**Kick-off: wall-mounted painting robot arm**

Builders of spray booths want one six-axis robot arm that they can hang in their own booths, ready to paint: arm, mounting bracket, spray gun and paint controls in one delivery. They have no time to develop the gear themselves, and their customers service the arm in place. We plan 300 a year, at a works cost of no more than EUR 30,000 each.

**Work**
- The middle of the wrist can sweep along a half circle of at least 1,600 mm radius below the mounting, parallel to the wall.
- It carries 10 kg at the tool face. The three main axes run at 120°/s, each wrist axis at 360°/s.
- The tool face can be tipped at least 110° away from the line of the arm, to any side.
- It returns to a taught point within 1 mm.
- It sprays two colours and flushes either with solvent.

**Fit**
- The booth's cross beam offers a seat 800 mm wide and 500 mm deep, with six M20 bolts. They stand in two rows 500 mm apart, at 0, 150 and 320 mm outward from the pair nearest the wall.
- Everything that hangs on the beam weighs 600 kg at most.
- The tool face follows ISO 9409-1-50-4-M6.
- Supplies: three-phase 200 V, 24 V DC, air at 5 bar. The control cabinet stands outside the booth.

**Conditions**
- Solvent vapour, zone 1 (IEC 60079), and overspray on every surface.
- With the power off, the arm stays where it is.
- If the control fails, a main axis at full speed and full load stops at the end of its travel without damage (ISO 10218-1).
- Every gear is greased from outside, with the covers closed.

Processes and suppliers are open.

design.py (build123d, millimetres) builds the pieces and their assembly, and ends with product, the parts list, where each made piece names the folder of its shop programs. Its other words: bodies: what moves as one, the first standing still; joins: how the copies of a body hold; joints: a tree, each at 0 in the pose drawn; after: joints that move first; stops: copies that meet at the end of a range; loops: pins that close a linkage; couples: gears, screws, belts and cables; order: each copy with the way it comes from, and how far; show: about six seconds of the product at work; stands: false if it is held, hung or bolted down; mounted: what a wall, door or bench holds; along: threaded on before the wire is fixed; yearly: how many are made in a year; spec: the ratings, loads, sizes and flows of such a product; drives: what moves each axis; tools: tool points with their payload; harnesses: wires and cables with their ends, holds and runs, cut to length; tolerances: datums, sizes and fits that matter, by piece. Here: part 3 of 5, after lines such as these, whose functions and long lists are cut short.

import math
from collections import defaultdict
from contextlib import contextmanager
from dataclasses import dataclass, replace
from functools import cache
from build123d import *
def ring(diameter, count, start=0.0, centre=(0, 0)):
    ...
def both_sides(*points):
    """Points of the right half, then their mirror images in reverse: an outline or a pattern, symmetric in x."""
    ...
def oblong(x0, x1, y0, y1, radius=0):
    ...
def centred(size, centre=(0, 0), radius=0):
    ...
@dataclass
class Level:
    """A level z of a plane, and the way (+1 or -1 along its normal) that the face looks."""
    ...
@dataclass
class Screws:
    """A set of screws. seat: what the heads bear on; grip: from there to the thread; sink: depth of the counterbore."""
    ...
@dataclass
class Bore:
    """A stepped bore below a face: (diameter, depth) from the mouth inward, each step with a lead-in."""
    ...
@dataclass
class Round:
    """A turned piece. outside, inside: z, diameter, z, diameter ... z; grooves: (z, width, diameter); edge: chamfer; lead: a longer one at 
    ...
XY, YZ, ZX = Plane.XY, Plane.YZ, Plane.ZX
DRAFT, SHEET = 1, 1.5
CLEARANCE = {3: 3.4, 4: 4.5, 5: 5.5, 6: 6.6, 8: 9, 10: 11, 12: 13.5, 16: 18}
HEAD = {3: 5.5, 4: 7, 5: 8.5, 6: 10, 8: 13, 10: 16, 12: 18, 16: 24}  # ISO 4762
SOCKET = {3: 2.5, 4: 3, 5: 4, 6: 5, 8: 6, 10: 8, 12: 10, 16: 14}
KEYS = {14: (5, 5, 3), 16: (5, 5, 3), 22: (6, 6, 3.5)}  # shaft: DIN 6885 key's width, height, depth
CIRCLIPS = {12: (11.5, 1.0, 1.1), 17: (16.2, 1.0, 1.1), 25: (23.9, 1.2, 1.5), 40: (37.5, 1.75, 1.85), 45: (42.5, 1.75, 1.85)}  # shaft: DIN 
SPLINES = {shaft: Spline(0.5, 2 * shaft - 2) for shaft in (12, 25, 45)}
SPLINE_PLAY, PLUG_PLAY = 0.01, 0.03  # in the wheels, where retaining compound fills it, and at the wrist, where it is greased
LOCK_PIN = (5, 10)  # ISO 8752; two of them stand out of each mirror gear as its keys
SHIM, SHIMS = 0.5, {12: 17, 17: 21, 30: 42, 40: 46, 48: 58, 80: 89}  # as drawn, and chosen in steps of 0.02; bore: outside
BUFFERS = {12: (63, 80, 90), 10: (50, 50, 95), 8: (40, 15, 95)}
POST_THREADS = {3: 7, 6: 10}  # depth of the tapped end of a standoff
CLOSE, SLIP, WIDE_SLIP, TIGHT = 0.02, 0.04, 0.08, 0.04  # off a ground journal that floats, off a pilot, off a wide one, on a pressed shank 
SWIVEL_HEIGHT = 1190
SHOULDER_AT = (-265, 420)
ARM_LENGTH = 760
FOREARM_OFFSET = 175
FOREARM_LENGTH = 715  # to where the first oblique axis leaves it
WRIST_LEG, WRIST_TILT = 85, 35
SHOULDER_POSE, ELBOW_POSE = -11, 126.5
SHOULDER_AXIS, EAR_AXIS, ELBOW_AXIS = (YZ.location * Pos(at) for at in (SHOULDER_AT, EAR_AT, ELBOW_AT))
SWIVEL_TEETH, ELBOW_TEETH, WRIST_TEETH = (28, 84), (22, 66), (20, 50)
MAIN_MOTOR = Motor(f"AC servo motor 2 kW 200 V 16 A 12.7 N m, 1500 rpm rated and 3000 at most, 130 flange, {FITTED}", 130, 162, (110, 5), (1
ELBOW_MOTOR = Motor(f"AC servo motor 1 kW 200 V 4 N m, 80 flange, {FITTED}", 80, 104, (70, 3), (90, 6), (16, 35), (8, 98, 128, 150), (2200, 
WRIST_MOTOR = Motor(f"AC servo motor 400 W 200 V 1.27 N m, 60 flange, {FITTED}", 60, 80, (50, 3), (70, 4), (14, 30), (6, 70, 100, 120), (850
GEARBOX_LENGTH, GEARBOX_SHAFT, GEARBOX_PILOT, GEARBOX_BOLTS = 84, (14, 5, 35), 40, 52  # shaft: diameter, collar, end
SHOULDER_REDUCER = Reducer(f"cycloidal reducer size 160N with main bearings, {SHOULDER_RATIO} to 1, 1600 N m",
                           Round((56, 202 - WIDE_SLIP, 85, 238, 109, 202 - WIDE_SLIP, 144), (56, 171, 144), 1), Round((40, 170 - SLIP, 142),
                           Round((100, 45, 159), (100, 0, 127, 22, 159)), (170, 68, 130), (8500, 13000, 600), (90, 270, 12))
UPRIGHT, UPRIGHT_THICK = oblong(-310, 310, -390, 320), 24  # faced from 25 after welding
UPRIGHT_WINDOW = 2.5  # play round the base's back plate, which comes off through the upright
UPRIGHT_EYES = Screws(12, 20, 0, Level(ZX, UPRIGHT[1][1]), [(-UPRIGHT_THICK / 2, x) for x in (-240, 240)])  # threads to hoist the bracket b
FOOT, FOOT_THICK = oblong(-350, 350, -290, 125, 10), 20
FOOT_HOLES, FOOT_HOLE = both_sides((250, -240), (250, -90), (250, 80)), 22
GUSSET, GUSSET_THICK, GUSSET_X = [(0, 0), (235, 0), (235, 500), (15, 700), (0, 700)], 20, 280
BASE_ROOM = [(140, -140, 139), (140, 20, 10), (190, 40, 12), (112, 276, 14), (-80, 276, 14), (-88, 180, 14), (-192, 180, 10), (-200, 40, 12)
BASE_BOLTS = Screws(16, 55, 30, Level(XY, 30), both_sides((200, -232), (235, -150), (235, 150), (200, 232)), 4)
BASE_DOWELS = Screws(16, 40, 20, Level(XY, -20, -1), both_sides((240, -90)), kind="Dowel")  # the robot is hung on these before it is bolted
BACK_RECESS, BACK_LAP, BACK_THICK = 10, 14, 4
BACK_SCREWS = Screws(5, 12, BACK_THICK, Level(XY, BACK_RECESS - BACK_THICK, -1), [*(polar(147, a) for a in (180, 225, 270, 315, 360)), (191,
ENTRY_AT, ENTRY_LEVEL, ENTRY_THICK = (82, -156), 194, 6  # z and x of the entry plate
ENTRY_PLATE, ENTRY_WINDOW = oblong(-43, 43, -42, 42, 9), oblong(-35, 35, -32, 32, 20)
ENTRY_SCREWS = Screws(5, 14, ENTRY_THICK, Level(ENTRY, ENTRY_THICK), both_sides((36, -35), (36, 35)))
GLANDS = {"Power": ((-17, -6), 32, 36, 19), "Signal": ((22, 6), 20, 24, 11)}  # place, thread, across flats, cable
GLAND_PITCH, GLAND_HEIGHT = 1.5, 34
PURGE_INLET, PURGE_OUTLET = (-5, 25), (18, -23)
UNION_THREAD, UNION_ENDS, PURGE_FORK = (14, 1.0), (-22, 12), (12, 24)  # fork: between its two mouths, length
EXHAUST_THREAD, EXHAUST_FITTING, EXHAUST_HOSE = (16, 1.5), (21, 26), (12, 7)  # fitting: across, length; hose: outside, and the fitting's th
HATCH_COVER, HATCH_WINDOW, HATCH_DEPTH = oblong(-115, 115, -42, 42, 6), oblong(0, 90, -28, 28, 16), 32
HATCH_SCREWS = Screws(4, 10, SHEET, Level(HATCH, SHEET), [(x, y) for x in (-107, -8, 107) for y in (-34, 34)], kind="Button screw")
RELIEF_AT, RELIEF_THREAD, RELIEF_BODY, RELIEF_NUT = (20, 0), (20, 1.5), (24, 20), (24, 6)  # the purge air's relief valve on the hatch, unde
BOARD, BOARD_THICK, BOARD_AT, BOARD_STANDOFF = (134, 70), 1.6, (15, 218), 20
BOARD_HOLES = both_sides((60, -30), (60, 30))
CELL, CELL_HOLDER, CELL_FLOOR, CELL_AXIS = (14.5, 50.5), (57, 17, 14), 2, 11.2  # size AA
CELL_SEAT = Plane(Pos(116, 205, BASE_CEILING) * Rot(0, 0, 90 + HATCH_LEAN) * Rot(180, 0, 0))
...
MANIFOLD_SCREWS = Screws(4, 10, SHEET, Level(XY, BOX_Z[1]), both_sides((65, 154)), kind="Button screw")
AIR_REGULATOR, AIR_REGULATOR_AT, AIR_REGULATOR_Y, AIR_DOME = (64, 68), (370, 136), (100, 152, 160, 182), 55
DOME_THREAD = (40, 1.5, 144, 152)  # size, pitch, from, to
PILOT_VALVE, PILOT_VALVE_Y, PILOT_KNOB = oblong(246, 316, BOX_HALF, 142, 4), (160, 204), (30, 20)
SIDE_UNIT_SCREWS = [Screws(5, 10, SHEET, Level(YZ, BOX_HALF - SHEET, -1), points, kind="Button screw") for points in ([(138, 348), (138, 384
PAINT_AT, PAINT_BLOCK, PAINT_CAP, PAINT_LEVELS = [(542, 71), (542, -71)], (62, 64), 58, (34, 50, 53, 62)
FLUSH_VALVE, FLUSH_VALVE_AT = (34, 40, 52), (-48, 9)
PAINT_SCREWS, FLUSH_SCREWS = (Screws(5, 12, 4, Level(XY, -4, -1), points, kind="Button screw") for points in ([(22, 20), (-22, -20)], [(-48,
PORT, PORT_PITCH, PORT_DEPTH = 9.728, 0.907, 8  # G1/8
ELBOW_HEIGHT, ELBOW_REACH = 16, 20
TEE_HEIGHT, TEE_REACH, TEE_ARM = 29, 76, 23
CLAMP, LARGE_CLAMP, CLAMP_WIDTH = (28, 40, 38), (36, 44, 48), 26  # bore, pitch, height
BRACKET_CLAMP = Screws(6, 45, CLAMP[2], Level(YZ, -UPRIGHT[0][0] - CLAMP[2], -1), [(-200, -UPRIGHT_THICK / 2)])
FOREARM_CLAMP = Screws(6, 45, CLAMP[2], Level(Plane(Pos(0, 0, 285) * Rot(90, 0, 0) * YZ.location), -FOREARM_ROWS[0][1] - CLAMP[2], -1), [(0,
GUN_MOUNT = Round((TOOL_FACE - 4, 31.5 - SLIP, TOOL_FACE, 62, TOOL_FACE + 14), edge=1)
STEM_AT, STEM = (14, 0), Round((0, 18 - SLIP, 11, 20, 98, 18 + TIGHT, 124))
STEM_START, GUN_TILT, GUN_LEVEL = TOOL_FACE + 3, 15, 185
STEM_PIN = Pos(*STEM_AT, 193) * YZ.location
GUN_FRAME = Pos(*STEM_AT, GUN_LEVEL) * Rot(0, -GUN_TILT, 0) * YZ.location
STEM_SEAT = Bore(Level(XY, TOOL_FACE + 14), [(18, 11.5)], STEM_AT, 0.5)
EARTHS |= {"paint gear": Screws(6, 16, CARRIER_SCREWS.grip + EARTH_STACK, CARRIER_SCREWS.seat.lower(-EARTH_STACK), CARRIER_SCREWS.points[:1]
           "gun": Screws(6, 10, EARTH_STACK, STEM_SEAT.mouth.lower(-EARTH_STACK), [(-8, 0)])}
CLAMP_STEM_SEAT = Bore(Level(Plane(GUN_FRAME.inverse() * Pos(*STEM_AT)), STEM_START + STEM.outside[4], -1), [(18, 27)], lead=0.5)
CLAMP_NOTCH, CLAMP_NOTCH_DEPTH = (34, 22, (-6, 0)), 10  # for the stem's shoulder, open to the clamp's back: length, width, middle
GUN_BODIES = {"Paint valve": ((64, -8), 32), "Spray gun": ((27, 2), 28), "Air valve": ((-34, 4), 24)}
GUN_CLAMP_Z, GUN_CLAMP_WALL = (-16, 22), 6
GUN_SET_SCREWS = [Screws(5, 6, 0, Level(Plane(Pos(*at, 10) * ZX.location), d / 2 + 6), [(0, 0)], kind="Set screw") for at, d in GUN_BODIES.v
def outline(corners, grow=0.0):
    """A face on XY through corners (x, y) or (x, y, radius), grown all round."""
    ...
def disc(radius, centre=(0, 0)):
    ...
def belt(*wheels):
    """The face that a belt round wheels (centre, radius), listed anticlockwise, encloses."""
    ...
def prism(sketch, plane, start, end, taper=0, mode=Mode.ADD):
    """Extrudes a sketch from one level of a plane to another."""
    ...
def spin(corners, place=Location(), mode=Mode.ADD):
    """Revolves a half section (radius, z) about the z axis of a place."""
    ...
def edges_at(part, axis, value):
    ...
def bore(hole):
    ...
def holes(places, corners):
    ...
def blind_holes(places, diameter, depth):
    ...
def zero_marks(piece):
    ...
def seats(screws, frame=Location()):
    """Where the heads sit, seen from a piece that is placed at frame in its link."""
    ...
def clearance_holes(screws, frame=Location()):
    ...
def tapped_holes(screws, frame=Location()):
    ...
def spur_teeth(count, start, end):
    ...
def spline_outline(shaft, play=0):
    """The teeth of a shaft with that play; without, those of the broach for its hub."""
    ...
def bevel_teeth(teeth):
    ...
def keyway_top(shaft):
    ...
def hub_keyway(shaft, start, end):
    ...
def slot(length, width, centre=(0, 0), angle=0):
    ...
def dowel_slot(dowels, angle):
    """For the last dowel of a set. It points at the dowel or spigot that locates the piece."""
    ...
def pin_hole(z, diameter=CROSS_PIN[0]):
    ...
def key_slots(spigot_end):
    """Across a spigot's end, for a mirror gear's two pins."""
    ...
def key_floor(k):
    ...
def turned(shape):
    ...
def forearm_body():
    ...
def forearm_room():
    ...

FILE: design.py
def make_forearm():
    with BuildPart() as forearm:
        add(forearm_body())
        add(forearm_room(), mode=Mode.SUBTRACT)
        spin(oblong((FOREARM_SPIGOT[0] - WIDE_SLIP) / 2, FOREARM_NECK, FOREARM_END.z, FOREARM_END.z + FOREARM_SPIGOT[1]), mode=Mode.SUBTRACT)
        prism(outline(oblong(220, 570, -50, 50)), ZX, FOREARM_SEAT_FACE.z, FOREARM_SEAT_FACE.z + 5, mode=Mode.SUBTRACT)
        for seat in (FOREARM_BORE, FOREARM_BEARING, *PINION_BEARINGS):
            bore(seat)
        for screws in (FOREARM_SCREWS, FOREARM_DOWELS):
            clearance_holes(screws)
        prism(dowel_slot(FOREARM_DOWELS, 0), XY, FOREARM_TOP.z, FOREARM_FLANGE_END + 1, mode=Mode.SUBTRACT)
        for screws in (ADAPTER_SCREWS, CARRIER_SCREWS, BOX_SCREWS, FOREARM_CLAMP, NECK_POST, *FOREARM_PAD_HOLES):
            tapped_holes(screws)
    return forearm.part


# ======================================================================== wrist shells
def hoop(plane, z, radius):
    """A round section whose seam lies at the back, on the parting."""
    return plane.offset(z) * disc(radius).rotate(Axis.Z, -90) if plane.z_dir.Z > 0 else Plane(plane.location * Rot(0, 180, 0)).offset(-z) * disc(radius).rotate(Axis.Z, -90)


def bent_room(diameter, first, second):
    """Two round passages, each (plane, from, to), that meet in a ball at the origin."""
    with BuildPart() as room:
        for plane, start, end in (first, second):
            prism(disc(diameter / 2), plane, start, end)
        Sphere(diameter / 2 + 1.5, rotation=(0, 90, 0))
    return room.part


@cache
def roll_shell_body():
    radius = SHELL_RADII[0]
    with BuildPart() as body:
        loft([hoop(XY, ROLL_NECK[-1], radius), hoop(Plane(Pos(0, 1, -8) * Rot(-WRIST_TILT / 2, 0, 0)), 0, radius + 0.5), hoop(LEG_1, SEAM_1, radius)])
        middle, (width, length), floor = ROLL_FLUTE
        for side in (-1, 1):
            prism(slot(length, width, middle, 90), YZ, side * (radius + 1), side * floor, 30, Mode.SUBTRACT)
    return body.part


def roll_shell_room():
    return bent_room(ROLL_SHELL_ROOM, (XY, ROLL_NECK[0], 0), (LEG_1, 0, ROLL_SPIGOT[-1]))


def spigot(row, plane, root):
    """The seat for a seal's sleeve and a bearing, standing on a shell's face at the level root."""
    spin([(r, z) for r, z in Round(tuple(v + math.copysign(1, v - row[2]) if k % 2 == 0 and v == root else v for k, v in enumerate(row))).section()], plane.location)


def retainer_way():
    """Its mouth in the face of the roll shell, at the back."""
    return Level(LEG_1, SEAM_1).at(0, -RETAINER_CIRCLE / 2)

def make_roll_shell():
    with BuildPart() as shell:
        add(roll_shell_body())
        spigot(ROLL_NECK, XY, ROLL_NECK[-1])
        spigot(ROLL_SPIGOT, LEG_1, SEAM_1)
        add(roll_shell_room(), mode=Mode.SUBTRACT)
        bore(ROLL_PILOT)
        bore(FIXED_GEAR_SEAT)
        prism(key_slots(ROLL_SPIGOT[-2]), LEG_1, key_floor(0).z, ROLL_SPIGOT[-1], mode=Mode.SUBTRACT)
        blind_holes([retainer_way()], *RETAINER_WAY)
        tapped_holes(ROLL_HUB_SCREWS, Pos(0, 0, FOREARM_LENGTH))
        zero_marks("Roll shell")
    return shell.part


def middle_loft(first, waist, last):
    loft([*(hoop(LEG_1, *row) for row in first), hoop(Plane(Pos(0, *WAIST_AT)), 0, waist), *(hoop(LEG_2, *row) for row in last)])


@cache
def middle_shell_body():
    large, waist, small = SHELL_RADII[:3]
    with BuildPart() as body:
        middle_loft([(SEAM_1 + SEAM_GAP, large), (34, large + 0.5)], waist, [(28, small + 2), (COLLAR_END + SEAM_GAP, small)])
    return body.part


@cache
def middle_shell_room():
    with BuildPart() as room:
        middle_loft([(SEAM_1 + SEAM_GAP, MIDDLE_MOUTHS[0]), (34, 44.5)], SHELL_RADII[1] - 6, [(28, 35), (COLLAR_END + SEAM_GAP, MIDDLE_MOUTHS[1])])
        for side in (-1, 1):  # the lugs that carry the bend gear
            prism(outline(oblong(*sorted((side * LUG_INSIDE, side * 70)), -17, 17, 4)), LEG_1, *LUG_Z, mode=Mode.SUBTRACT)
    return room.part


def make_middle_shell():
    with BuildPart() as shell:
        add(middle_shell_body())
        add(middle_shell_room(), mode=Mode.SUBTRACT)
        for seat, (size, pitch, start, end) in zip(MIDDLE_SEATS, RETAINER_THREADS):
            bore(seat)
            prism(disc(size / 2), seat.mouth.plane, start, end, mode=Mode.SUBTRACT)
        prism(slot(*BEND_EARS), LEG_1, LUG_Z[0] - 1, BEND_GEAR.outside[-1], mode=Mode.SUBTRACT)
        tapped_holes(BEND_GEAR_SCREWS)
        holes(seats(WRIST_PLUG), oblong(0, WRIST_PLUG.size / 2, -10, 3))
        tapped_holes(WRIST_VENT)
        zero_marks("Middle shell")
    return shell.part


@cache
def end_shell_body():
    small, end = SHELL_RADII[2:]
    with BuildPart() as body:
        loft([hoop(LEG_3, SEAM_2, small), hoop(Plane(Pos(0, 0, 14) * Rot(WRIST_TILT / 2, 0, 0)), 0, 43.5), hoop(XY, END_SHELL_FACE.z, end)])
    return body.part


def end_shell_room():
    return bent_room(END_SHELL_ROOM, (XY, 0, END_SHELL_FACE.z), (LEG_3, 0, END_SPIGOT[-1]))


def make_end_shell():
    with BuildPart() as shell:
        add(end_shell_body())
        spigot(END_SPIGOT, LEG_3, SEAM_2)
        add(end_shell_room(), mode=Mode.SUBTRACT)
        bore(END_GEAR_SEAT)
        prism(key_slots(END_SPIGOT[-2]), LEG_3, key_floor(1).z, END_SPIGOT[-1], mode=Mode.SUBTRACT)
        bore(SPINDLE_SEAT)
        tapped_holes(BEARING_CAP_SCREWS)
        zero_marks("End shell")
    return shell.part


# ======================================================================== plates and sheet
def plate(corners, plane, start, end, *screw_sets, round_holes=(), grow=0):
    with BuildPart() as piece:
        prism(outline(corners, grow), plane, start, end)
        for screws in screw_sets:
            clearance_holes(screws)
        for centre, diameter in round_holes:
            prism(disc(diameter / 2, centre), plane, start, end, mode=Mode.SUBTRACT)
    return piece.part


def make_foot():
    return plate(FOOT, XY, 0, FOOT_THICK, round_holes=[(at, FOOT_HOLE) for at in FOOT_HOLES])


def make_upright():
    with BuildPart() as upright:
        add(plate(UPRIGHT, XY, -UPRIGHT_THICK, 0, BASE_DOWELS, round_holes=[(at, BASE_BOLTS.size) for at in BASE_BOLTS.points]))
        prism(outline(BASE_ROOM, BACK_LAP + UPRIGHT_WINDOW), XY, -UPRIGHT_THICK, 0, mode=Mode.SUBTRACT)
        tapped_holes(BRACKET_CLAMP)
        tapped_holes(UPRIGHT_EYES)
    return upright.part


def make_gusset():
    return plate(GUSSET, XY, 0, GUSSET_THICK)


def make_back_plate():
    return plate(BASE_ROOM, XY, BACK_RECESS - BACK_THICK, BACK_RECESS, BACK_SCREWS, grow=BACK_LAP)


def make_entry_plate():
    threads = [gland[:2] for gland in GLANDS.values()] + [(PURGE_INLET, UNION_THREAD[0]), (PURGE_OUTLET, EXHAUST_THREAD[0])]
    return plate(ENTRY_PLATE, XY, 0, ENTRY_THICK, round_holes=threads + [(at, CLEARANCE[ENTRY_SCREWS.size]) for at in ENTRY_SCREWS.points])


def make_plug_bracket():
    foot, height, (start, end) = PLUG_BRACKET
    with BuildPart() as bracket:
        prism(outline([(0, -foot), (SHEET, -foot), (SHEET, -SHEET), (height, -SHEET), (height, 0), (0, 0)]), ZX, start, end)
        for inset in (SHEET, 0):
            fillet([e for e in edges_at(bracket, Axis.Z, inset) if e in edges_at(bracket, Axis.X, -inset)], 2 * SHEET - inset)
        for plug, y, window in BASE_PLUGS.values():
            prism(outline(centred(window, (y, PLUG_LEVEL))), YZ, -SHEET, 0, mode=Mode.SUBTRACT)
        clearance_holes(PLUG_BRACKET_SCREWS, PLUG_SEAT.location)
    return bracket.part


def make_side_cover():
    return plate(SIDE_COVER, XY, 0, SHEET, round_holes=[(at, CLEARANCE[SIDE_SCREWS.size]) for at in SIDE_SCREWS.points])


def make_rating_plate():
    return plate(RATING_PLATE, XY, 0, RATING_THICK, round_holes=[(at, CLEARANCE[RATING_SCREWS.size]) for at in RATING_SCREWS.points])


def make_hatch():
    return plate(HATCH_COVER, XY, 0, SHEET, round_holes=[(at, CLEARANCE[HATCH_SCREWS.size]) for at in HATCH_SCREWS.points] + [(RELIEF_AT, RELIEF_THREAD[0] + 0.4)])


def make_junction_board():
    return plate(oblong(-BOARD[0] / 2, BOARD[0] / 2, -BOARD[1] / 2, BOARD[1] / 2), XY, 0, BOARD_THICK, round_holes=[(at, 3.2) for at in BOARD_HOLES])


def make_arm_cover():
    """A guard sheet round the arm's lower right corner, over the hand hole."""
    (left, top), right, low = ARM_COVER_LEGS, ARM_COVER_SIDE, -ARM_HALF
    section = [(left, low), (left, low - SHEET), (right + SHEET, low - SHEET, ARM_CORNER + SHEET), (right + SHEET, top), (right, top), (right, low, ARM_CORNER)]
    with BuildPart() as piece:
        prism(outline(section), XY, *ARM_COVER_Z)
        clearance_holes(ARM_COVER_SCREWS)
        clearance_holes(ARM_SIDE_SCREWS)
    return piece.part


def paint_places():
    return [ZX.location * Pos(*at, CARRIER_FACE) for at in PAINT_AT]


def make_carrier_plate():
    holes = [((z + a, x + b), screws.size) for z, x in PAINT_AT for screws in (PAINT_SCREWS, FLUSH_SCREWS) for a, b in screws.points]
    holes += [(at, screws.size) for screws in (BOX_SCREWS, CARRIER_SCREWS) for at in screws.points]
    return plate(CARRIER, XY, FOREARM_SEAT_FACE.z, CARRIER_FACE, round_holes=[(at, CLEARANCE[size]) for at, size in holes])


def make_valve_box():
    def channel(half):
        back, inner = CARRIER_FACE, half - SHEET
        right = [(half, back, BOX_BEND + SHEET), (half, BOX_RIM), (inner, BOX_RIM), (inner, back + SHEET, BOX_BEND)]
        return outline(both_sides(*right))

    corner, middle = BOX_BEND + SHEET, sum(BOX_Z) / 2
    with BuildPart() as box:
        prism(channel(BOX_HALF), XY, BOX_Z[0] + corner, BOX_Z[1] - corner)
        prism(channel(middle - BOX_Z[0]), Plane(Pos(0, 0, middle) * Rot(0, 90, 0)), corner - BOX_HALF, BOX_HALF - corner)
        relief, seam = CARRIER_FACE + corner + SHEET, SHEET + 0.3  # the walls meet edge to edge for the corner welds
        for x, z in ((-BOX_HALF, BOX_Z[0]), (BOX_HALF - SHEET, BOX_Z[1] - SHEET)):
            prism(outline(oblong(relief, BOX_RIM, BOX_Z[0] + seam, BOX_Z[1] - seam)), YZ, x, x + SHEET)
            prism(outline(oblong(seam - BOX_HALF, BOX_HALF - seam, relief, BOX_RIM)), XY, z, z + SHEET)
        prism(outline(centred(HOOD_WINDOW, HOOD_AT, 3)), XY, BOX_Z[0], BOX_Z[0] + SHEET, mode=Mode.SUBTRACT)
        for at in MANIFOLD_PORTS:
            prism(disc(8.5, at), XY, BOX_Z[1] - SHEET, BOX_Z[1], mode=Mode.SUBTRACT)
        for screws in (BOX_SCREWS, HOOD_SCREWS, MANIFOLD_SCREWS, *SIDE_UNIT_SCREWS):
            clearance_holes(screws)
    return box.part


def make_box_frame():
    with BuildPart() as frame:
        add(plate(BOX, XY, 0, BOX_FRAME[0], round_holes=[(at, LID_SCREWS.size) for at in LID_SCREWS.points]))
        prism(outline(BOX, -BOX_FRAME[1]), XY, 0, BOX_FRAME[0], mode=Mode.SUBTRACT)
    return frame.part


def make_box_lid():
    return plate(BOX, XY, 0, SHEET, round_holes=[(at, CLEARANCE[LID_SCREWS.size]) for at in LID_SCREWS.points])


def make_motor_plate():
    diameter, height = PLATE_PILOT
    with BuildPart() as piece:
        add(plate(MOTOR_PLATE, XY, *MOTOR_PLATE_Z, DRIVE_SCREWS, GEARBOX_SCREWS))
        add(turned(Round((LEDGE.z - 2, diameter - WIDE_SLIP, LEDGE.z + height), edge=1)))
        bore(PLATE_BORE)
    return piece.part


# ======================================================================== turned pieces and gears
def drilled(shape, through=(), tapped=(), frame=Location()):
    with BuildPart() as piece:
        add(turned(shape))
        for screws in through:
            clearance_holes(screws, frame)
        for screws in tapped:
            tapped_holes(screws, frame)
    return piece.part


def marked(part, name):
    with BuildPart() as piece:
        add(part)
        zero_marks(name)
    return piece.part


def pinned(part, z):
    with BuildPart() as piece:
        add(part)
        prism(disc(LOCK_PIN[0] / 2, (z, 0)), ZX, -50, 50, mode=Mode.SUBTRACT)
    return piece.part


def make_swivel_tube():
    return turned(SWIVEL_TUBE)


def make_elbow_tube():
    return turned(ELBOW_TUBE)


def make_motor_flange():
    return drilled(MOTOR_FLANGE, [SHOULDER_CASE_SCREWS], [SHOULDER_MOTOR_SCREWS, SHOULDER_INLET, DRUM_POSTS], SHOULDER_AXIS)


def make_cable_sleeve():
    return drilled(SLEEVE, [SLEEVE_SCREWS], frame=YZ.location)


def socket_span(shape, axis):
    """From and to of the bore that is broached for a shaft's spline."""
    k = shape.inside.index(SPLINES[WRIST_SHAFTS[axis][0]].diameter(-0.5))
    return shape.inside[k - 1], shape.inside[k + 1]


def socketed(part, shape, axis):
    with BuildPart() as piece:
        add(part)
        prism(spline_outline(WRIST_SHAFTS[axis][0]), XY, *socket_span(shape, axis), mode=Mode.SUBTRACT)
    return piece.part


def make_roll_hub():
    return socketed(drilled(ROLL_HUB, [ROLL_HUB_SCREWS]), ROLL_HUB, "Roll")


def make_seal_sleeve(name):
    return turned(SEAL_SLEEVES[name])


def make_wrist_adapter():
    return marked(drilled(ADAPTER, [ADAPTER_SCREWS]), "Wrist adapter")


def make_bearing_cap():
    return marked(drilled(BEARING_CAP, [BEARING_CAP_SCREWS]), "Bearing cap")


def make_tool_flange():
    return marked(drilled(TOOL_FLANGE, [FLANGE_SCREWS, FLANGE_DOWELS], [TOOL_SCREWS, TOOL_DOWEL]), "Tool flange")


def tooth_span(shape):
    """From and to of a gear blank's largest diameter."""
    k = 2 * shape.outside[1::2].index(max(shape.outside[1::2]))
    return shape.outside[k], shape.outside[k + 2]


def bolted_wheel(shape, count, screws, frame=Location()):
    with BuildPart() as wheel:
        add(drilled(shape, [screws], frame=frame))
        spur_teeth(count, *tooth_span(shape))
    return wheel.part


def pinion_screw(shape):
    size, length = PINION_SCREW
    level = WRIST_PINION_SCREW_Z if shape in WRIST_PINIONS.values() else PINION_SCREW_Z
    return Screws(size, length, 0, Level(YZ, -shape.inside[1] / 2 - length, -1), [(0, level)], kind="Set screw")


def keyed_pinion(shape, count):
    with BuildPart() as gear:
        add(turned(shape))
        hub_keyway(shape.inside[1], shape.inside[0], shape.inside[2] + 1)
        holes(seats(pinion_screw(shape)), oblong(0, PINION_SCREW[0] / 2, -PINION_SCREW[1] - 2, 3))
        spur_teeth(count, *tooth_span(shape))
    return gear.part


def make_swivel_wheel():
    return bolted_wheel(SWIVEL_WHEEL, SWIVEL_TEETH[1], SWIVEL_WHEEL_SCREWS)


def make_elbow_wheel():
    return bolted_wheel(ELBOW_WHEEL, ELBOW_TEETH[1], ELBOW_WHEEL_SCREWS, ELBOW_AXIS)


def make_swivel_pinion():
    return keyed_pinion(SWIVEL_PINION, SWIVEL_TEETH[0])


def make_elbow_pinion():
    return keyed_pinion(ELBOW_PINION, ELBOW_TEETH[0])


def make_wrist_wheel(axis):
    shape = WRIST_WHEELS[axis]
    with BuildPart() as wheel:
        add(socketed(turned(shape), shape, axis))
        spur_teeth(WRIST_TEETH[1], *tooth_span(shape))
    return wheel.part


def make_wrist_pinion(axis):
    return keyed_pinion(WRIST_PINIONS[axis], WRIST_TEETH[0])


def spline_level(axis):
    return WRIST_SHAFTS[axis][1] + SPLINE_LENGTH / 2


def shaft_splines(shape, axis):
    """From, to and play of the spline at each end."""
    return (shape.outside[0], WRIST_SHAFTS[axis][1] + SPLINE_LENGTH, SPLINE_PLAY), (*SHAFT_PLUGS[axis], PLUG_PLAY)


def wrist_shaft(shape, axis):
    seat = WRIST_SHAFTS[axis][0]
    with BuildPart() as shaft:
        add(turned(shape))
        for start, end, play in shaft_splines(shape, axis):
            prism(disc(seat / 2 + 1).cut(spline_outline(seat, play)).face(), XY, start, end, mode=Mode.SUBTRACT)
    return shaft.part


def make_roll_tube():
    return wrist_shaft(ROLL_TUBE, "Roll")


def make_bend_tube():
    return wrist_shaft(BEND_TUBE, "Bend")


def make_twist_shaft():
    return wrist_shaft(TWIST_SHAFT, "Twist")


def bevel_gear(shape, pin=None):
    with BuildPart() as gear:
        add(turned(shape))
        bevel_teeth(shape.teeth)
        if pin:
            pin_hole(pin)
    return gear.part


def make_bend_bevel():
    return socketed(bevel_gear(BEND_BEVEL), BEND_BEVEL, "Bend")


def make_twist_quill():
    return socketed(bevel_gear(QUILL), QUILL, "Twist")


def make_fixed_gear():
    return marked(pinned(bevel_gear(FIXED_GEAR), WRIST_LEG - GEAR_PIN_Z[0]), "Fixed gear")


def make_end_gear():
    with BuildPart() as gear:
        add(pinned(bevel_gear(END_GEAR), WRIST_LEG - GEAR_PIN_Z[1]))
        pin_hole(WRIST_LEG - CROSS_PIN_Z, PIN_WAY)
        zero_marks("End gear")
    return gear.part


def make_twist_bevel():
    return bevel_gear(TWIST_BEVEL, CROSS_PIN_Z)


def make_idler():
    return bevel_gear(IDLER, WRIST_LEG - CROSS_PIN_Z)


def bend_ears():
    return slot(BEND_EARS[0] - WIDE_SLIP, BEND_EARS[1] - WIDE_SLIP)


def make_bend_gear():
    """It carries the first idler. A bearing backs its teeth; its two ears lie in a slot of the middle shell, clear of the gears at the apex."""
    with BuildPart() as gear:
        add(bevel_gear(BEND_GEAR))
        prism(disc(50).cut(bend_ears()).face(), XY, BEND_FLATS, WRIST_LEG, mode=Mode.SUBTRACT)
        pin_hole(CROSS_PIN_Z, PIN_WAY)
        clearance_holes(BEND_GEAR_SCREWS, FIRST_LEG)
    return gear.part


def retainer_holes():
    return [Level(XY, RETAINERS[0].outside[0], -1).at(*at) for at in ring(RETAINER_CIRCLE, 4)]


def make_bend_retainer():
    with BuildPart() as retainer:
        add(turned(RETAINERS[0]))
        blind_holes(retainer_holes(), *RETAINER_HOLE)
    return retainer.part


def collar_notches():
    width, depth = COLLAR_NOTCH
    return [outline(centred((4 * depth, width), at, 1.6)) for at in ring(2 * (SHELL_RADII[2] + depth), 2)]


def make_mirror_retainer():
    with BuildPart() as retainer:
        add(turned(RETAINERS[1]))
        for notch in collar_notches():
            prism(notch, XY, SEAM_2, COLLAR_END, mode=Mode.SUBTRACT)
    return retainer.part


def nut_holes(k):
    start, outside, end = RING_NUTS[k].outside
    return [Rot(0, 0, angle) * Level(YZ, outside / 2).at(0, (start + end) / 2) for angle in range(45, 360, 90)]


def make_ring_nut(k):
    with BuildPart() as nut:
        add(turned(RING_NUTS[k]))
        blind_holes(nut_holes(k), *NUT_HOLE)
    return nut.part


def make_twist_spindle():
    with BuildPart() as spindle:
        add(bevel_gear(SPINDLE))
        for screws in (FLANGE_SCREWS, FLANGE_DOWELS):
            tapped_holes(screws)
    return spindle.part


def make_gun_mount():
    with BuildPart() as mount:
        add(drilled(GUN_MOUNT, [TOOL_SCREWS], [EARTHS["gun"]]))
        prism(dowel_slot(TOOL_DOWEL, 90), XY, TOOL_FACE, GUN_MOUNT.outside[-1], mode=Mode.SUBTRACT)
        bore(STEM_SEAT)
    return mount.part


def make_gun_stem():
    with BuildPart() as stem:
        add(turned(STEM))
        pin_hole(STEM_PIN.position.Z - STEM_START)
    return stem.part


def gun_clamp_outline():
    return belt(*((at, diameter / 2 + GUN_CLAMP_WALL) for at, diameter in GUN_BODIES.values()))


def gun_seats():
    return [Bore(Level(XY, GUN_CLAMP_Z[1]), [(diameter + 0.1, GUN_CLAMP_Z[1] - GUN_CLAMP_Z[0] + 1)], at, 0.5) for at, diameter in GUN_BODIES.values()]


def make_gun_clamp():
    with BuildPart() as clamp:
        prism(gun_clamp_outline(), XY, *GUN_CLAMP_Z)
        shoulder = CLAMP_STEM_SEAT.mouth
        prism(slot(*CLAMP_NOTCH), shoulder.plane, shoulder.z - CLAMP_NOTCH_DEPTH, shoulder.z, mode=Mode.SUBTRACT)
        for seat in (*gun_seats(), CLAMP_STEM_SEAT):
            bore(seat)
        holes([at for screws in GUN_SET_SCREWS for at in seats(screws)], oblong(0, 2.5, -8, 3))
        holes([GUN_FRAME.inverse() * STEM_PIN], oblong(0, CROSS_PIN[0] / 2, -CROSS_PIN[1], CROSS_PIN[1]))
    return clamp.part


# ======================================================================== bought parts
def hexagon(flats):
    return outline(ring(flats / math.cos(math.pi / 6), 6))


def shank(size, length):
    tip = 0.1 * min(size, 6)
    return [(0, -length), (size / 2 - tip, -length), (size / 2, tip - length), (size / 2, 0)]


def make_cap_screw(size, length):
    head = HEAD[size] / 2
    with BuildPart() as screw:
        spin([*shank(size, length), (head, 0), (head, 0.9 * size), (head - 0.1 * size, size), (0, size)])
        prism(hexagon(SOCKET[size]), XY, 0.45 * size, size, mode=Mode.SUBTRACT)
    return screw.part

def make_button_screw(size, length):
    with BuildPart() as screw:
        spin([*shank(size, length), (0.95 * size, 0), (0.95 * size, 0.1 * size), (0.75 * size, 0.36 * size), (0.42 * size, 0.55 * size), (0, 0.55 * size)])
        prism(hexagon(size / 2 + 0.5), XY, 0.1 * size, size, mode=Mode.SUBTRACT)
    return screw.part


def make_set_screw(size, length):
    with BuildPart() as screw:
        spin([*shank(size, length), (0, 0)])
        prism(hexagon(size / 2), XY, -size / 2, 0, mode=Mode.SUBTRACT)
    return screw.part


def make_lock_washer():
    inside, outside, thickness = LOCK_WASHER
    with BuildPart() as washer:
        spin(oblong(inside / 2, outside / 2, 0, thickness))
        with PolarLocations(outside / 2, 8):
            Box(2.4, 1.8, 4 * thickness, mode=Mode.SUBTRACT)
    return washer.part


def make_dowel(size, length):
    return turned(Round((0, size, length), edge=max(0.5, 0.1 * size)))


def make_plug(size, length):
    head = size / 2 + 3
    with BuildPart() as plug:
        spin([*shank(size, length), (head, 0), (head, 2), (head - 1, 3), (0, 3)])
        prism(outline(centred((size - 2, 2))), XY, 0.5, 3, mode=Mode.SUBTRACT)
    return plug.part


def make_buffer(size, length):
    diameter, height = BUFFERS[size][:2]
    with BuildPart() as buffer:
        spin([*shank(size, length), (diameter / 2, 0), (diameter / 2, height, 1), (0, height)])
    return buffer.part


def make_grease_nipple(size, length, neck=0):  # DIN 71412 A
    with BuildPart() as nipple:
        spin([*shank(size, length), *((r, neck + z) for r, z in ((3, 4), (2.2, 7), (3.3, 8.5), (2.2, 11), (0, 11)))])
        prism(hexagon(10 if neck else 7), XY, neck, neck + 3)
        if neck:
            prism(disc(NIPPLE_SHANK[0] / 2), XY, 0, neck)
        prism(disc(1), XY, -length, neck + 11, mode=Mode.SUBTRACT)
    return nipple.part


def make_eye_bolt(size, length):  # DIN 580
    with BuildPart() as bolt:
        spin([*shank(size, length), (15, 0), (15, 4), (9, 11), (0, 11)])
        with Locations((0, 0, 28)):
            Torus(21, 6, rotation=(0, 90, 0))
    return bolt.part


def make_post(size, length, flats, height):
    with BuildPart() as post:
        spin([*shank(size, length), (0, 0)])
        prism(hexagon(flats), XY, 0, height)
        prism(disc(size / 2), XY, height - POST_THREADS[size], height, mode=Mode.SUBTRACT)
    return post.part


def make_circlip(shaft):
    groove, thick, width = CIRCLIPS[shaft]
    band = 1.2 + 0.07 * shaft
    with BuildPart() as clip:
        prism(disc(groove / 2 + band, (0, 0.2 * band)), XY, 0, thick)
        prism(outline(oblong(-2 * band, 2 * band, -groove / 2 - 1.6 * band, 0)), XY, 0, thick)
        prism(disc(groove / 2), XY, 0, thick, mode=Mode.SUBTRACT)
        prism(outline(oblong(-band / 2, band / 2, -shaft, 0)), XY, 0, thick, mode=Mode.SUBTRACT)
    return clip.part


def make_shim(shaft):
    with BuildPart() as shim:
        spin(oblong(shaft / 2 + 0.05, SHIMS[shaft] / 2, 0, SHIM))
    return shim.part


def make_spring_pin(diameter, length):
    return turned(Round((-length / 2, diameter, length / 2), (-length / 2, 0.6 * diameter, length / 2), 0.3))


def make_bearing_ring(name, outer):
    """The balls or crossed rollers are drawn as one ridge of the outer ring."""
    d, outside, width = BEARINGS[name][0]
    race = (d + (0.32 if name.startswith("Bearing") else 0.5) * (outside - d)) / 2
    ridge, middle, way = min(outside - d, 2 * width) / 16, width / 2, 1 if outer else -1
    seat, gap = (outside / 2, 0.2) if outer else (d / 2, 0)
    with BuildPart() as piece:
        spin([(race + gap, 0), (seat - way * 0.3, 0), (seat, 0.3), (seat, width - 0.3), (seat - way * 0.3, width), (race + gap, width),
              (race + gap, middle + ridge + gap), (race - ridge, middle), (race + gap, middle - ridge - gap)])
    return piece.part


def make_seal(d, outside, width):
    """The air side is z = 0; the lip is drawn as it sits on its shaft."""
    shape = [(0.93, 0), (1, 0.1), (1, 1), (0.74, 1), (0.74, 0.28), (0.4, 0.28), (0.4, 0.92), (0.2, 0.92), (0, 0.74), (0, 0.68), (0.2, 0.28), (0.2, 0)]
    with BuildPart() as seal:
        spin([(d / 2 + a * (outside - d) / 2, b * width) for a, b in shape])
    return seal.part


def race_rows(reducer, mode):
    diameter, *levels = reducer.race
    for z in levels:
        spin([(diameter / 2 - 1, z - 6), (diameter / 2 + 4, z), (diameter / 2 - 1, z + 6)], mode=mode)


def make_reducer_case(reducer, screws, frame=Location()):
    with BuildPart() as case:
        add(drilled(reducer.case, [screws], frame=frame))
        race_rows(reducer, Mode.SUBTRACT)
    return case.part


def make_reducer_carrier(reducer, screws, frame=Location()):
    with BuildPart() as carrier:
        add(drilled(reducer.carrier, tapped=[screws], frame=frame))
        race_rows(reducer, Mode.ADD)
        if reducer.ways:
            circle, angle, diameter = reducer.ways
            holes([Pos(at) for at in ring(circle, 3, angle)], oblong(0, diameter / 2, *reducer.carrier.outside[::2]))
    return carrier.part


def make_shoulder_input():
    with BuildPart() as piece:
        add(turned(SHOULDER_REDUCER.input))
        hub_keyway(MAIN_MOTOR.shaft[0], *SHOULDER_REDUCER.input.inside[2::2])
    return piece.part


def motor_section(motor, corner):
    """The motor's square, its corners cut off at that distance from the axis."""
    half, flat = motor.square / 2, corner * math.sqrt(2) - motor.square / 2
    return outline(both_sides((flat, -half, 3), (half, -flat, 3), (half, flat, 3), (flat, half, 3)))


def motor_waist(motor):
    return motor_section(motor, (motor.bolts[0] - HEAD[motor.bolts[1]]) / 2 - 1.5)


def motor_sockets(motor):
    """Mouths of the power and the encoder socket, z out: on the small motor's end, on the larger ones' side."""
    if motor is WRIST_MOTOR:
        return [Pos(x, 12, motor.ends[3] + 8) for x in (-9, 9)]
    return [Pos(x, motor.square / 2 + (8.5 if motor is MAIN_MOTOR else 6.5), z) * Rot(180, 0, 0) for x, z in ((-5, motor.ends[1] + 10), (13, motor.ends[2] + 4))]


def socket_block(motor, k, size):
    mouth = motor_sockets(motor)[k]
    reach = size[1] / 2 if motor is WRIST_MOTOR else 0.3 * motor.square
    prism(outline(oblong(-size[0] / 2, size[0] / 2, -size[1] / 2, reach)), Plane(mouth), 0, -14)


def make_motor_stator(motor):
    flange, end = motor.ends[:2]
    with BuildPart() as stator:
        prism(outline(centred((motor.square, motor.square))), XY, 0, flange)
        prism(disc(motor.diagonal / 2), XY, 0, flange, mode=Mode.INTERSECT)
        prism(motor_waist(motor), XY, flange, end)
        add(turned(Round((-motor.pilot[1], motor.pilot[0] - SLIP, 1))))
        prism(disc(motor.shaft[0] / 2 + 3), XY, -motor.pilot[1], end, mode=Mode.SUBTRACT)
        prism(disc(motor.square / 4 + 0.5), XY, flange + 6, end - 8, mode=Mode.SUBTRACT)
        holes([Pos(at) for at in ring(motor.bolts[0], 4, 45)], oblong(0, CLEARANCE[motor.bolts[1]] / 2, 0, flange))
    return stator.part


def shaft_with_key(diameter, start, end):
    add(turned(Round((start, diameter, end + 1))))
    prism(slot(end - start - 6, KEYS[diameter][0], (0, (start + end) / 2), 90), YZ, 0, keyway_top(diameter) - 0.2)


def make_motor_rotor(motor):
    (diameter, length), (flange, end, brake) = motor.shaft, motor.ends[:3]
    shoulder = -motor.pilot[1] - 2
    with BuildPart() as rotor:
        add(turned(Round((shoulder, diameter + 6, flange + 6, motor.square / 2, end - 8, diameter + 6, brake - 0.5))))
        shaft_with_key(diameter, -length, shoulder)
    return rotor.part


def make_motor_brake(motor):
    with BuildPart() as brake:
        prism(motor_waist(motor), XY, *motor.ends[1:3])
        prism(disc(motor.shaft[0] / 2 + 3.2), XY, *motor.ends[1:3], mode=Mode.SUBTRACT)
        if motor is not WRIST_MOTOR:
            socket_block(motor, 0, (20, 15) if motor is MAIN_MOTOR else (16, 12))
    return brake.part


def make_motor_encoder(motor):
    with BuildPart() as encoder:
        add(turned(Round((motor.ends[2], 20 + 0.55 * motor.square, motor.ends[3]), edge=1.5)))
        socket_block(motor, 1, (13, 10))
        if motor is WRIST_MOTOR:
            socket_block(motor, 0, (13, 10))
    return encoder.part


WRIST_MOTOR_SCREWS = Screws(4, 14, WRIST_MOTOR.ends[0], Level(XY, GEARBOX_LENGTH + WRIST_MOTOR.ends[0]), ring(WRIST_MOTOR.bolts[0], 4, 45))
GEARBOX_FACE_SCREWS = Screws(GEARBOX_SCREWS.size, GEARBOX_SCREWS.length, GEARBOX_SCREWS.grip, Level(XY, -GEARBOX_SCREWS.grip, -1), ring(GEARBOX_BOLTS, 4, 45))


def make_gearbox_case():
    """Its mounting face is z = 0, its shaft points to -z."""
    with BuildPart() as case:
        prism(motor_section(WRIST_MOTOR, 39), XY, GEARBOX_LENGTH - 14, GEARBOX_LENGTH)
        add(turned(Round((-3, GEARBOX_PILOT - SLIP, 0, 59, GEARBOX_LENGTH - 1))))
        spin([(0, -3), (8.5, -3), (8.5, 8), (22, 8), (22, 32), (12, 32), (12, 36), (15, 36), (15, 46), (12, 46), (12, GEARBOX_LENGTH - 4), (25, GEARBOX_LENGTH - 4), (25, GEARBOX_LENGTH), (0, GEARBOX_LENGTH)], mode=Mode.SUBTRACT)
        tapped_holes(WRIST_MOTOR_SCREWS)
        tapped_holes(GEARBOX_FACE_SCREWS)
    return case.part


def make_gearbox_output():
    diameter, collar, end = GEARBOX_SHAFT
    with BuildPart() as output:
        add(turned(Round((-collar, 17, 8, 44, 32))))
        shaft_with_key(diameter, -end, -collar)
    return output.part


def make_gearbox_input():
    shaft, end = WRIST_MOTOR.shaft[0], GEARBOX_LENGTH - 5
    with BuildPart() as sun:
        add(turned(Round((32.5, 24, 36, 30, 46, 24, end), (32.5, shaft, end))))
        hub_keyway(shaft, 32, end)
    return sun.part


def make_gland(name):
    """Its insert seals on the cable and grips it, and a spring ring earths the cable's screen."""
    at, size, flats, cable = GLANDS[name]
    with BuildPart() as gland:
        add(turned(Round((-ENTRY_THICK, size, 0, flats - 2, GLAND_HEIGHT), edge=1)))
        for start, end in ((0, 5), (GLAND_HEIGHT - 11, GLAND_HEIGHT - 2)):
            prism(hexagon(flats), XY, start, end)
        prism(disc(cable / 2), XY, -ENTRY_THICK, GLAND_HEIGHT, mode=Mode.SUBTRACT)
    return gland.part


def make_purge_fork():
    """Its stem plugs into the bulkhead union."""
    apart, length = PURGE_FORK
    with BuildPart() as fork:
        prism(slot(2 * apart, apart - 1), XY, 0, length)
        prism(disc(3), XY, -10, 0)
        prism(disc(2), XY, -10, 3, mode=Mode.SUBTRACT)
        prism(slot(apart + 5, 5), XY, 3, 8, mode=Mode.SUBTRACT)
        for at in both_sides((apart / 2, 0)):
            prism(disc(2, at), XY, 8, length, mode=Mode.SUBTRACT)
    return fork.part


def make_bulkhead_union():
    inner, outer = UNION_ENDS
    with BuildPart() as union:
        add(turned(Round((inner, 12, -ENTRY_THICK - 2, UNION_THREAD[0], 0, 12, outer), edge=0.4)))
        prism(hexagon(17), XY, 0, 6)
        prism(disc(2), XY, inner, outer, mode=Mode.SUBTRACT)
        prism(disc(3), XY, inner, inner + 10, mode=Mode.SUBTRACT)
    return union.part


def make_backup_cell():
    diameter, length = CELL
    return turned(Round((-length / 2, diameter, length / 2 - 1.2, 5, length / 2), edge=0.3))


def make_cell_holder():
    (length, width, height), (diameter, cell) = CELL_HOLDER, CELL
    with BuildPart() as holder:
        prism(outline(centred((length, width), radius=2)), XY, 0, height)
        prism(slot(2 * CELL_SCREWS.points[0][0] + 9, 9), XY, 0, CELL_FLOOR)  # two ears keep the screws away from the cell
        prism(disc(diameter / 2, (0, CELL_AXIS)), YZ, -cell / 2, cell / 2, mode=Mode.SUBTRACT)
        for side in (-1, 1):  # two clips are left in the middle
            prism(outline(oblong(-width, width, height / 2, height)), YZ, side * 7, side * cell / 2, mode=Mode.SUBTRACT)
        clearance_holes(CELL_SCREWS, CELL_SEAT.location)
    return holder.part


def make_twin_clamp(diameter, pitch, height):  # its two halves are drawn as one
    length, width = pitch + diameter + 8, CLAMP_WIDTH
    with BuildPart() as clamp:
        prism(outline(oblong(-length / 2, length / 2, -height, 0, 4)), Plane.XZ, -width / 2, width / 2)
        for side in (-1, 1):
            prism(disc(diameter / 2, (side * pitch / 2, -height / 2)), Plane.XZ, -width, width, mode=Mode.SUBTRACT)
        prism(disc(CLEARANCE[6] / 2), XY, -height, 0, mode=Mode.SUBTRACT)
    return clamp.part


def make_straight_fitting(across, length, stud=PORT, passage=0):
    with BuildPart() as fitting:
        add(turned(Round((-6, stud, 0, across - 1, length - 3, across - 3, length - 1.5, across, length), edge=0.4)))
        prism(hexagon(across), XY, 0, 6)
        prism(disc(passage / 2 or (across - 5) / 4), XY, -6, length, mode=Mode.SUBTRACT)
    return fitting.part


def make_relief_valve():
    """Shut. Its spring-loaded disc lets the air out by the holes round its cap, through a spark arrester."""
    across, height = RELIEF_BODY
    with BuildPart() as valve:
        add(turned(Round((-10, RELIEF_THREAD[0], 0, across - 2, height), edge=1)))
        prism(hexagon(across), XY, 0, 5)
        prism(disc(7.5), XY, -10, 6, mode=Mode.SUBTRACT)
        blind_holes([Rot(0, 0, angle) * Level(YZ, across / 2 - 1).at(0, 12) for angle in range(30, 360, 60)], 5, 3)
    return valve.part


def make_nut(size, flats, height):
    with BuildPart() as nut:
        prism(hexagon(flats), XY, 0, height)
        prism(disc(size / 2), XY, 0, height, mode=Mode.SUBTRACT)
    return nut.part


def make_elbow_fitting():
    with BuildPart() as fitting:
        add(turned(Round((-6, PORT, 0, 12.5, ELBOW_HEIGHT + 7), edge=1)))
        prism(hexagon(13), XY, 0, 6)
        add(Pos(0, 0, ELBOW_HEIGHT) * YZ.location * turned(Round((0, 12, ELBOW_REACH - 3, 10, ELBOW_REACH - 1.5, 13, ELBOW_REACH), edge=0.4)))
        prism(disc(2.2), XY, -6, ELBOW_HEIGHT + 3, mode=Mode.SUBTRACT)
        prism(disc(2, (0, ELBOW_HEIGHT)), YZ, 0, ELBOW_REACH, mode=Mode.SUBTRACT)
    return fitting.part


def make_purge_tee():
    """Its stud only holds it, in the blind end of a tie post; the air leaves by the open end."""
    with BuildPart() as tee:
        add(turned(Round((-6, 6, 0, 12, ELBOW_HEIGHT + ELBOW_REACH))))
        add(Pos(0, 0, ELBOW_HEIGHT) * YZ.location * turned(Round((0, 11, ELBOW_REACH), edge=0.4)))
        prism(disc(2.2), XY, 4, ELBOW_HEIGHT + ELBOW_REACH, mode=Mode.SUBTRACT)
        prism(disc(2, (0, ELBOW_HEIGHT)), YZ, 0, ELBOW_REACH, mode=Mode.SUBTRACT)
    return tee.part


def make_air_tee():
    with BuildPart() as tee:
        add(turned(Round((-6, PORT, 0, 20, 14, 18, TEE_HEIGHT + 10), edge=2)))
        add(Pos(0, 0, TEE_HEIGHT) * YZ.location * turned(Round((0, 17, 22, 19, 26, 10, TEE_REACH - 24, 17, TEE_REACH))))
        add(Pos(TEE_REACH, 0, TEE_HEIGHT) * turned(Round((-TEE_ARM, 18, TEE_ARM), edge=1)))
        prism(disc(3), XY, -6, TEE_HEIGHT + 4, mode=Mode.SUBTRACT)
        prism(disc(2.5, (0, TEE_HEIGHT)), YZ, 0, TEE_REACH, mode=Mode.SUBTRACT)
        prism(disc(3.5, (TEE_REACH, 0)), XY, 0, 2 * TEE_HEIGHT, mode=Mode.SUBTRACT)
    return tee.part


def port(at, out, turn):
    """A G1/8 port: z points out of it, x is the way an elbow in it points."""
    return Plane(at, x_dir=turn, z_dir=out).location


X, Y, Z = Vector(1, 0, 0), Vector(0, 1, 0), Vector(0, 0, 1)
PORTS = {
    "Manifold": [port((x, y, MANIFOLD_Z[1]), Z, -Y) for x, y in MANIFOLD_PORTS],
    "Pilot regulator": [port((124, 188, 246), -Z, -Y), port((114, 194, 316), Z, X)],
    "Air regulator": [port((128, 116, 338), -Z, X), port((128, 120, 402), Z, X)],
    "Air regulator dome": [port((130, AIR_REGULATOR_Y[3], 360), Y, (0.4, 0, 0.9))],
    "Paint regulator": [port((PAINT_BLOCK[0] / 2, -18, 17), X, -Y), port((-14, PAINT_BLOCK[1] / 2, 17), Y, -X - Z / 3)],
    "Paint regulator cap": [port((0, 0, PAINT_LEVELS[3]), Z, X)],
    "Flush valve": [port((-48, -11, 38), -Y, Z), port((-52, 29, 22), Y, -X)],
    "Paint valve": [port((0, -14, -36), -Y, Z), port((0, 0, -46), -Z, -Y), port((0, 0, 34), Z, -Y)],
    "Spray gun": [port((0, -13, 88), -Y, -Z), port((0, 0, -16), -Z, -Y), port((-14, 0, 64), -X, -Y)],
    "Air valve": [port((0, 0, -16), -Z, -Y), port((0, -12, 33), -Y, Z)],
}


def cut_ports(name):
    holes(PORTS[name], oblong(0, PORT / 2, -PORT_DEPTH, 0))


def make_manifold():
    with BuildPart() as manifold:
        prism(outline(MANIFOLD), XY, *MANIFOLD_Z)
        for x, y in MANIFOLD_PORTS[:-1]:  # six valves with their coils
            prism(outline(centred((20, 42), (x, MANIFOLD_VALVES_Y), 2)), XY, MANIFOLD_Z[0], MANIFOLD_Z[0] - 30)
            prism(outline(centred((18, 22), (x, 175), 2)), XY, MANIFOLD_Z[0], MANIFOLD_Z[0] - 56)
        prism(outline(centred((16, 42), (MANIFOLD_PORTS[-1][0], MANIFOLD_VALVES_Y), 2)), XY, MANIFOLD_Z[0], MANIFOLD_Z[0] - 6)  # its socket
        cut_ports("Manifold")
        tapped_holes(MANIFOLD_SCREWS)
    return manifold.part


def make_pilot_regulator():
    back, front = PILOT_VALVE_Y
    with BuildPart() as valve:
        prism(outline(PILOT_VALVE), ZX, back, front)
        add(ZX.location * Pos(281, 122) * turned(Round((front - 2, 22, front + 4, PILOT_KNOB[0], front + PILOT_KNOB[1]), edge=2)))
        for z, diameter in ((256, 7), (281, 14), (306, 7)):
            add(YZ.location * Pos(176, z) * turned(Round((140, diameter, 145), (140, diameter / 2, 145))))
        cut_ports("Pilot regulator")
        tapped_holes(SIDE_UNIT_SCREWS[1])
    return valve.part


def make_air_regulator():
    with BuildPart() as body:
        prism(outline(centred(AIR_REGULATOR, AIR_REGULATOR_AT, 5)), ZX, *AIR_REGULATOR_Y[:2])
        add(YZ.location * Pos(128, AIR_REGULATOR_AT[0]) * turned(Round((168, 18, 173), (168, 8, 173))))  # the gauge port's plug
        prism(disc(DOME_THREAD[0] / 2, AIR_REGULATOR_AT), ZX, DOME_THREAD[2] - 2, DOME_THREAD[3], mode=Mode.SUBTRACT)
        cut_ports("Air regulator")
        tapped_holes(SIDE_UNIT_SCREWS[0])
    return body.part


def make_air_regulator_ring():
    with BuildPart() as lock_ring:
        spin(Round((AIR_REGULATOR_Y[1], AIR_DOME + 1, AIR_REGULATOR_Y[2])).section(), ZX.location * Pos(AIR_REGULATOR_AT))
        prism(disc(DOME_THREAD[0] / 2 + 0.1, AIR_REGULATOR_AT), ZX, *AIR_REGULATOR_Y[1:3], mode=Mode.SUBTRACT)
    return lock_ring.part


def make_air_regulator_dome():
    start, end = AIR_REGULATOR_Y[2:]
    with BuildPart() as dome:
        spin([(0, start), (AIR_DOME / 2, start), (AIR_DOME / 2, end, 6), (0, end)], ZX.location * Pos(AIR_REGULATOR_AT))
        prism(disc(DOME_THREAD[0] / 2, AIR_REGULATOR_AT), ZX, DOME_THREAD[2], start)
        cut_ports("Air regulator dome")
    return dome.part


def cap_studs(diameter, mode):
    for at in ring(PAINT_CAP - 11, 6, 30):
        prism(disc(diameter / 2, at), XY, PAINT_LEVELS[1], PAINT_LEVELS[3], mode=mode)


def make_paint_regulator():
    block, boss, diaphragm, cap = PAINT_LEVELS
    with BuildPart() as body:
        prism(outline(centred(PAINT_BLOCK, radius=2)), XY, 0, block)
        prism(disc(PAINT_CAP / 2), XY, block, boss)
        cap_studs(4, Mode.ADD)
        add([Pos(*at, cap) * make_cap_screw(4, 4) for at in ring(PAINT_CAP - 11, 6, 30)])
        cut_ports("Paint regulator")
        tapped_holes(PAINT_SCREWS)
    return body.part


def make_paint_regulator_ring():
    with BuildPart() as diaphragm:
        prism(disc(PAINT_CAP / 2), XY, *PAINT_LEVELS[1:3])
        cap_studs(4.2, Mode.SUBTRACT)
    return diaphragm.part


def make_paint_regulator_cap():
    with BuildPart() as cap:
        add(turned(Round((PAINT_LEVELS[2], PAINT_CAP, PAINT_LEVELS[3]))))
        cap_studs(4.2, Mode.SUBTRACT)
        cut_ports("Paint regulator cap")
    return cap.part


def make_flush_valve():
    with BuildPart() as valve:
        prism(outline(centred(FLUSH_VALVE, FLUSH_VALVE_AT, 4)), XY, 0, FLUSH_VALVE[2])
        holes([Pos(x, y, FLUSH_VALVE[2]) for x, y, r in centred((24, 30), FLUSH_VALVE_AT)], oblong(0, 2.5, -2, 0))
        cut_ports("Flush valve")
        tapped_holes(FLUSH_SCREWS)
    return valve.part


def make_gun_unit(name, shape):
    with BuildPart() as unit:
        add(turned(shape))
        cut_ports(name)
    return unit.part


HOOD_FRAME = Pos(*HOOD_AT, BOX_Z[0]) * Rot(0, 180, 0)


def make_hood_base():
    flange, joint = HOOD_LEVELS[:2]
    with BuildPart() as base:
        prism(outline(centred(HOOD_FLANGE, radius=3)), XY, 0, flange)
        prism(outline(centred(HOOD, radius=5)), XY, flange, joint - 2)
        prism(outline(centred(HOOD, radius=5), -2), XY, flange, joint)
        prism(outline(centred(HOOD_WINDOW, radius=4), -2), XY, 0, -6)  # the inserts' terminals
        clearance_holes(HOOD_SCREWS, HOOD_FRAME)
    return base.part


def make_hood():
    joint, roof, neck = HOOD_LEVELS[1:4]
    with BuildPart() as hood:
        loft([XY.offset(z) * outline(centred(size, radius=5)) for z, size in ((joint, HOOD), (joint + 14, HOOD), (roof, HOOD_TOP))], ruled=True)
        fillet(edges_at(hood, Axis.Z, roof), 3)
        prism(disc(19), XY, roof, neck)
    return hood.part


def make_hood_gland():
    neck, end = HOOD_LEVELS[3:]
    with BuildPart() as gland:
        add(turned(Round((neck, 40, end), edge=1.5)))
        prism(hexagon(40.5), XY, neck, neck + 14)
    return gland.part


def make_hood_lever():
    """A stirrup that hooks over the hood's pins."""
    x, y, joint = HOOD[0] / 2, HOOD[1] / 2, HOOD_LEVELS[1]
    with BuildPart() as lever:
        cheek = outline([(x - 24, joint - 16, 4), (x - 12, joint - 16, 4), (x - 9, joint), (x + 3, joint + 4, 1.5), (x + 3, joint + 16, 1.5), (x - 30, joint + 12, 3), (x - 30, joint + 5), (x - 24, joint + 2)])
        prism(cheek, Plane.XZ, -y - 2, y + 2)
        prism(outline(oblong(0, x + 1, -y, y)), XY, 0, 2 * joint, mode=Mode.SUBTRACT)
        for side in (-1, 1):  # the heads of its pivots, and of the rollers that lock it
            for at, radius in (((x - 18, joint - 10), 3.5), ((x - 23, joint + 7.5), 2.5)):
                prism(disc(radius, at), Plane.XZ, side * (y + 2), side * (y + 3.5))
    return lever.part


# ======================================================================== where each piece goes, in the order of assembly
MOUNT = Pos(0, 0, SWIVEL_HEIGHT) * Rot(90, 0, 0)
ARM = MOUNT * Pos(0, *SHOULDER_AT) * Rot(SHOULDER_POSE, 0, 0)
FORE = ARM * Pos(0, 0, ARM_LENGTH) * Rot(ELBOW_POSE, 0, 0) * Pos(0, FOREARM_OFFSET, 0)
SHOULDER, HUB, ELBOW, EAR = MOUNT * SHOULDER_AXIS, ARM * YZ.location, FORE * ELBOW_AXIS, ARM * EAR_AXIS
WRIST = FORE * Pos(0, 0, FOREARM_LENGTH)
HAND = WRIST * Pos(0, 0, WRIST_SPAN)
FIRST, LAST, GUN = WRIST * FIRST_LEG, HAND * LAST_LEG, HAND * GUN_FRAME
FACING, OVER = Rot(0, 180, 0), Rot(180, 0, 0)
APEX = Pos(0, 0, WRIST_LEG) * FACING
GEARBOXES = {name: FORE * Pos(*at, MOTOR_PLATE_Z[0]) * OVER for name, at in PINIONS_AT.items()}
MOTORS = {
    "Swivel": (MAIN_MOTOR, "Main", "turret", MOUNT * SWIVEL_MOTOR_FACE.at(*SWIVEL_MOTOR_AT) * Rot(0, 0, -90)),
    "Shoulder": (MAIN_MOTOR, "Main", "turret", SHOULDER * Pos(0, 0, MOTOR_FLANGE.outside[-1]) * Rot(0, 0, -90)),
    "Elbow": (ELBOW_MOTOR, "Elbow", "forearm", FORE * YZ.location * Pos(*ELBOW_MOTOR_AT, ELBOW_MOTOR_FACE.z) * Rot(0, 0, ELBOW_MOTOR_ANGLE + 180) * OVER),
    **{name: (WRIST_MOTOR, "Wrist", "forearm", at * Pos(0, 0, GEARBOX_LENGTH)) for name, at in GEARBOXES.items()},
}
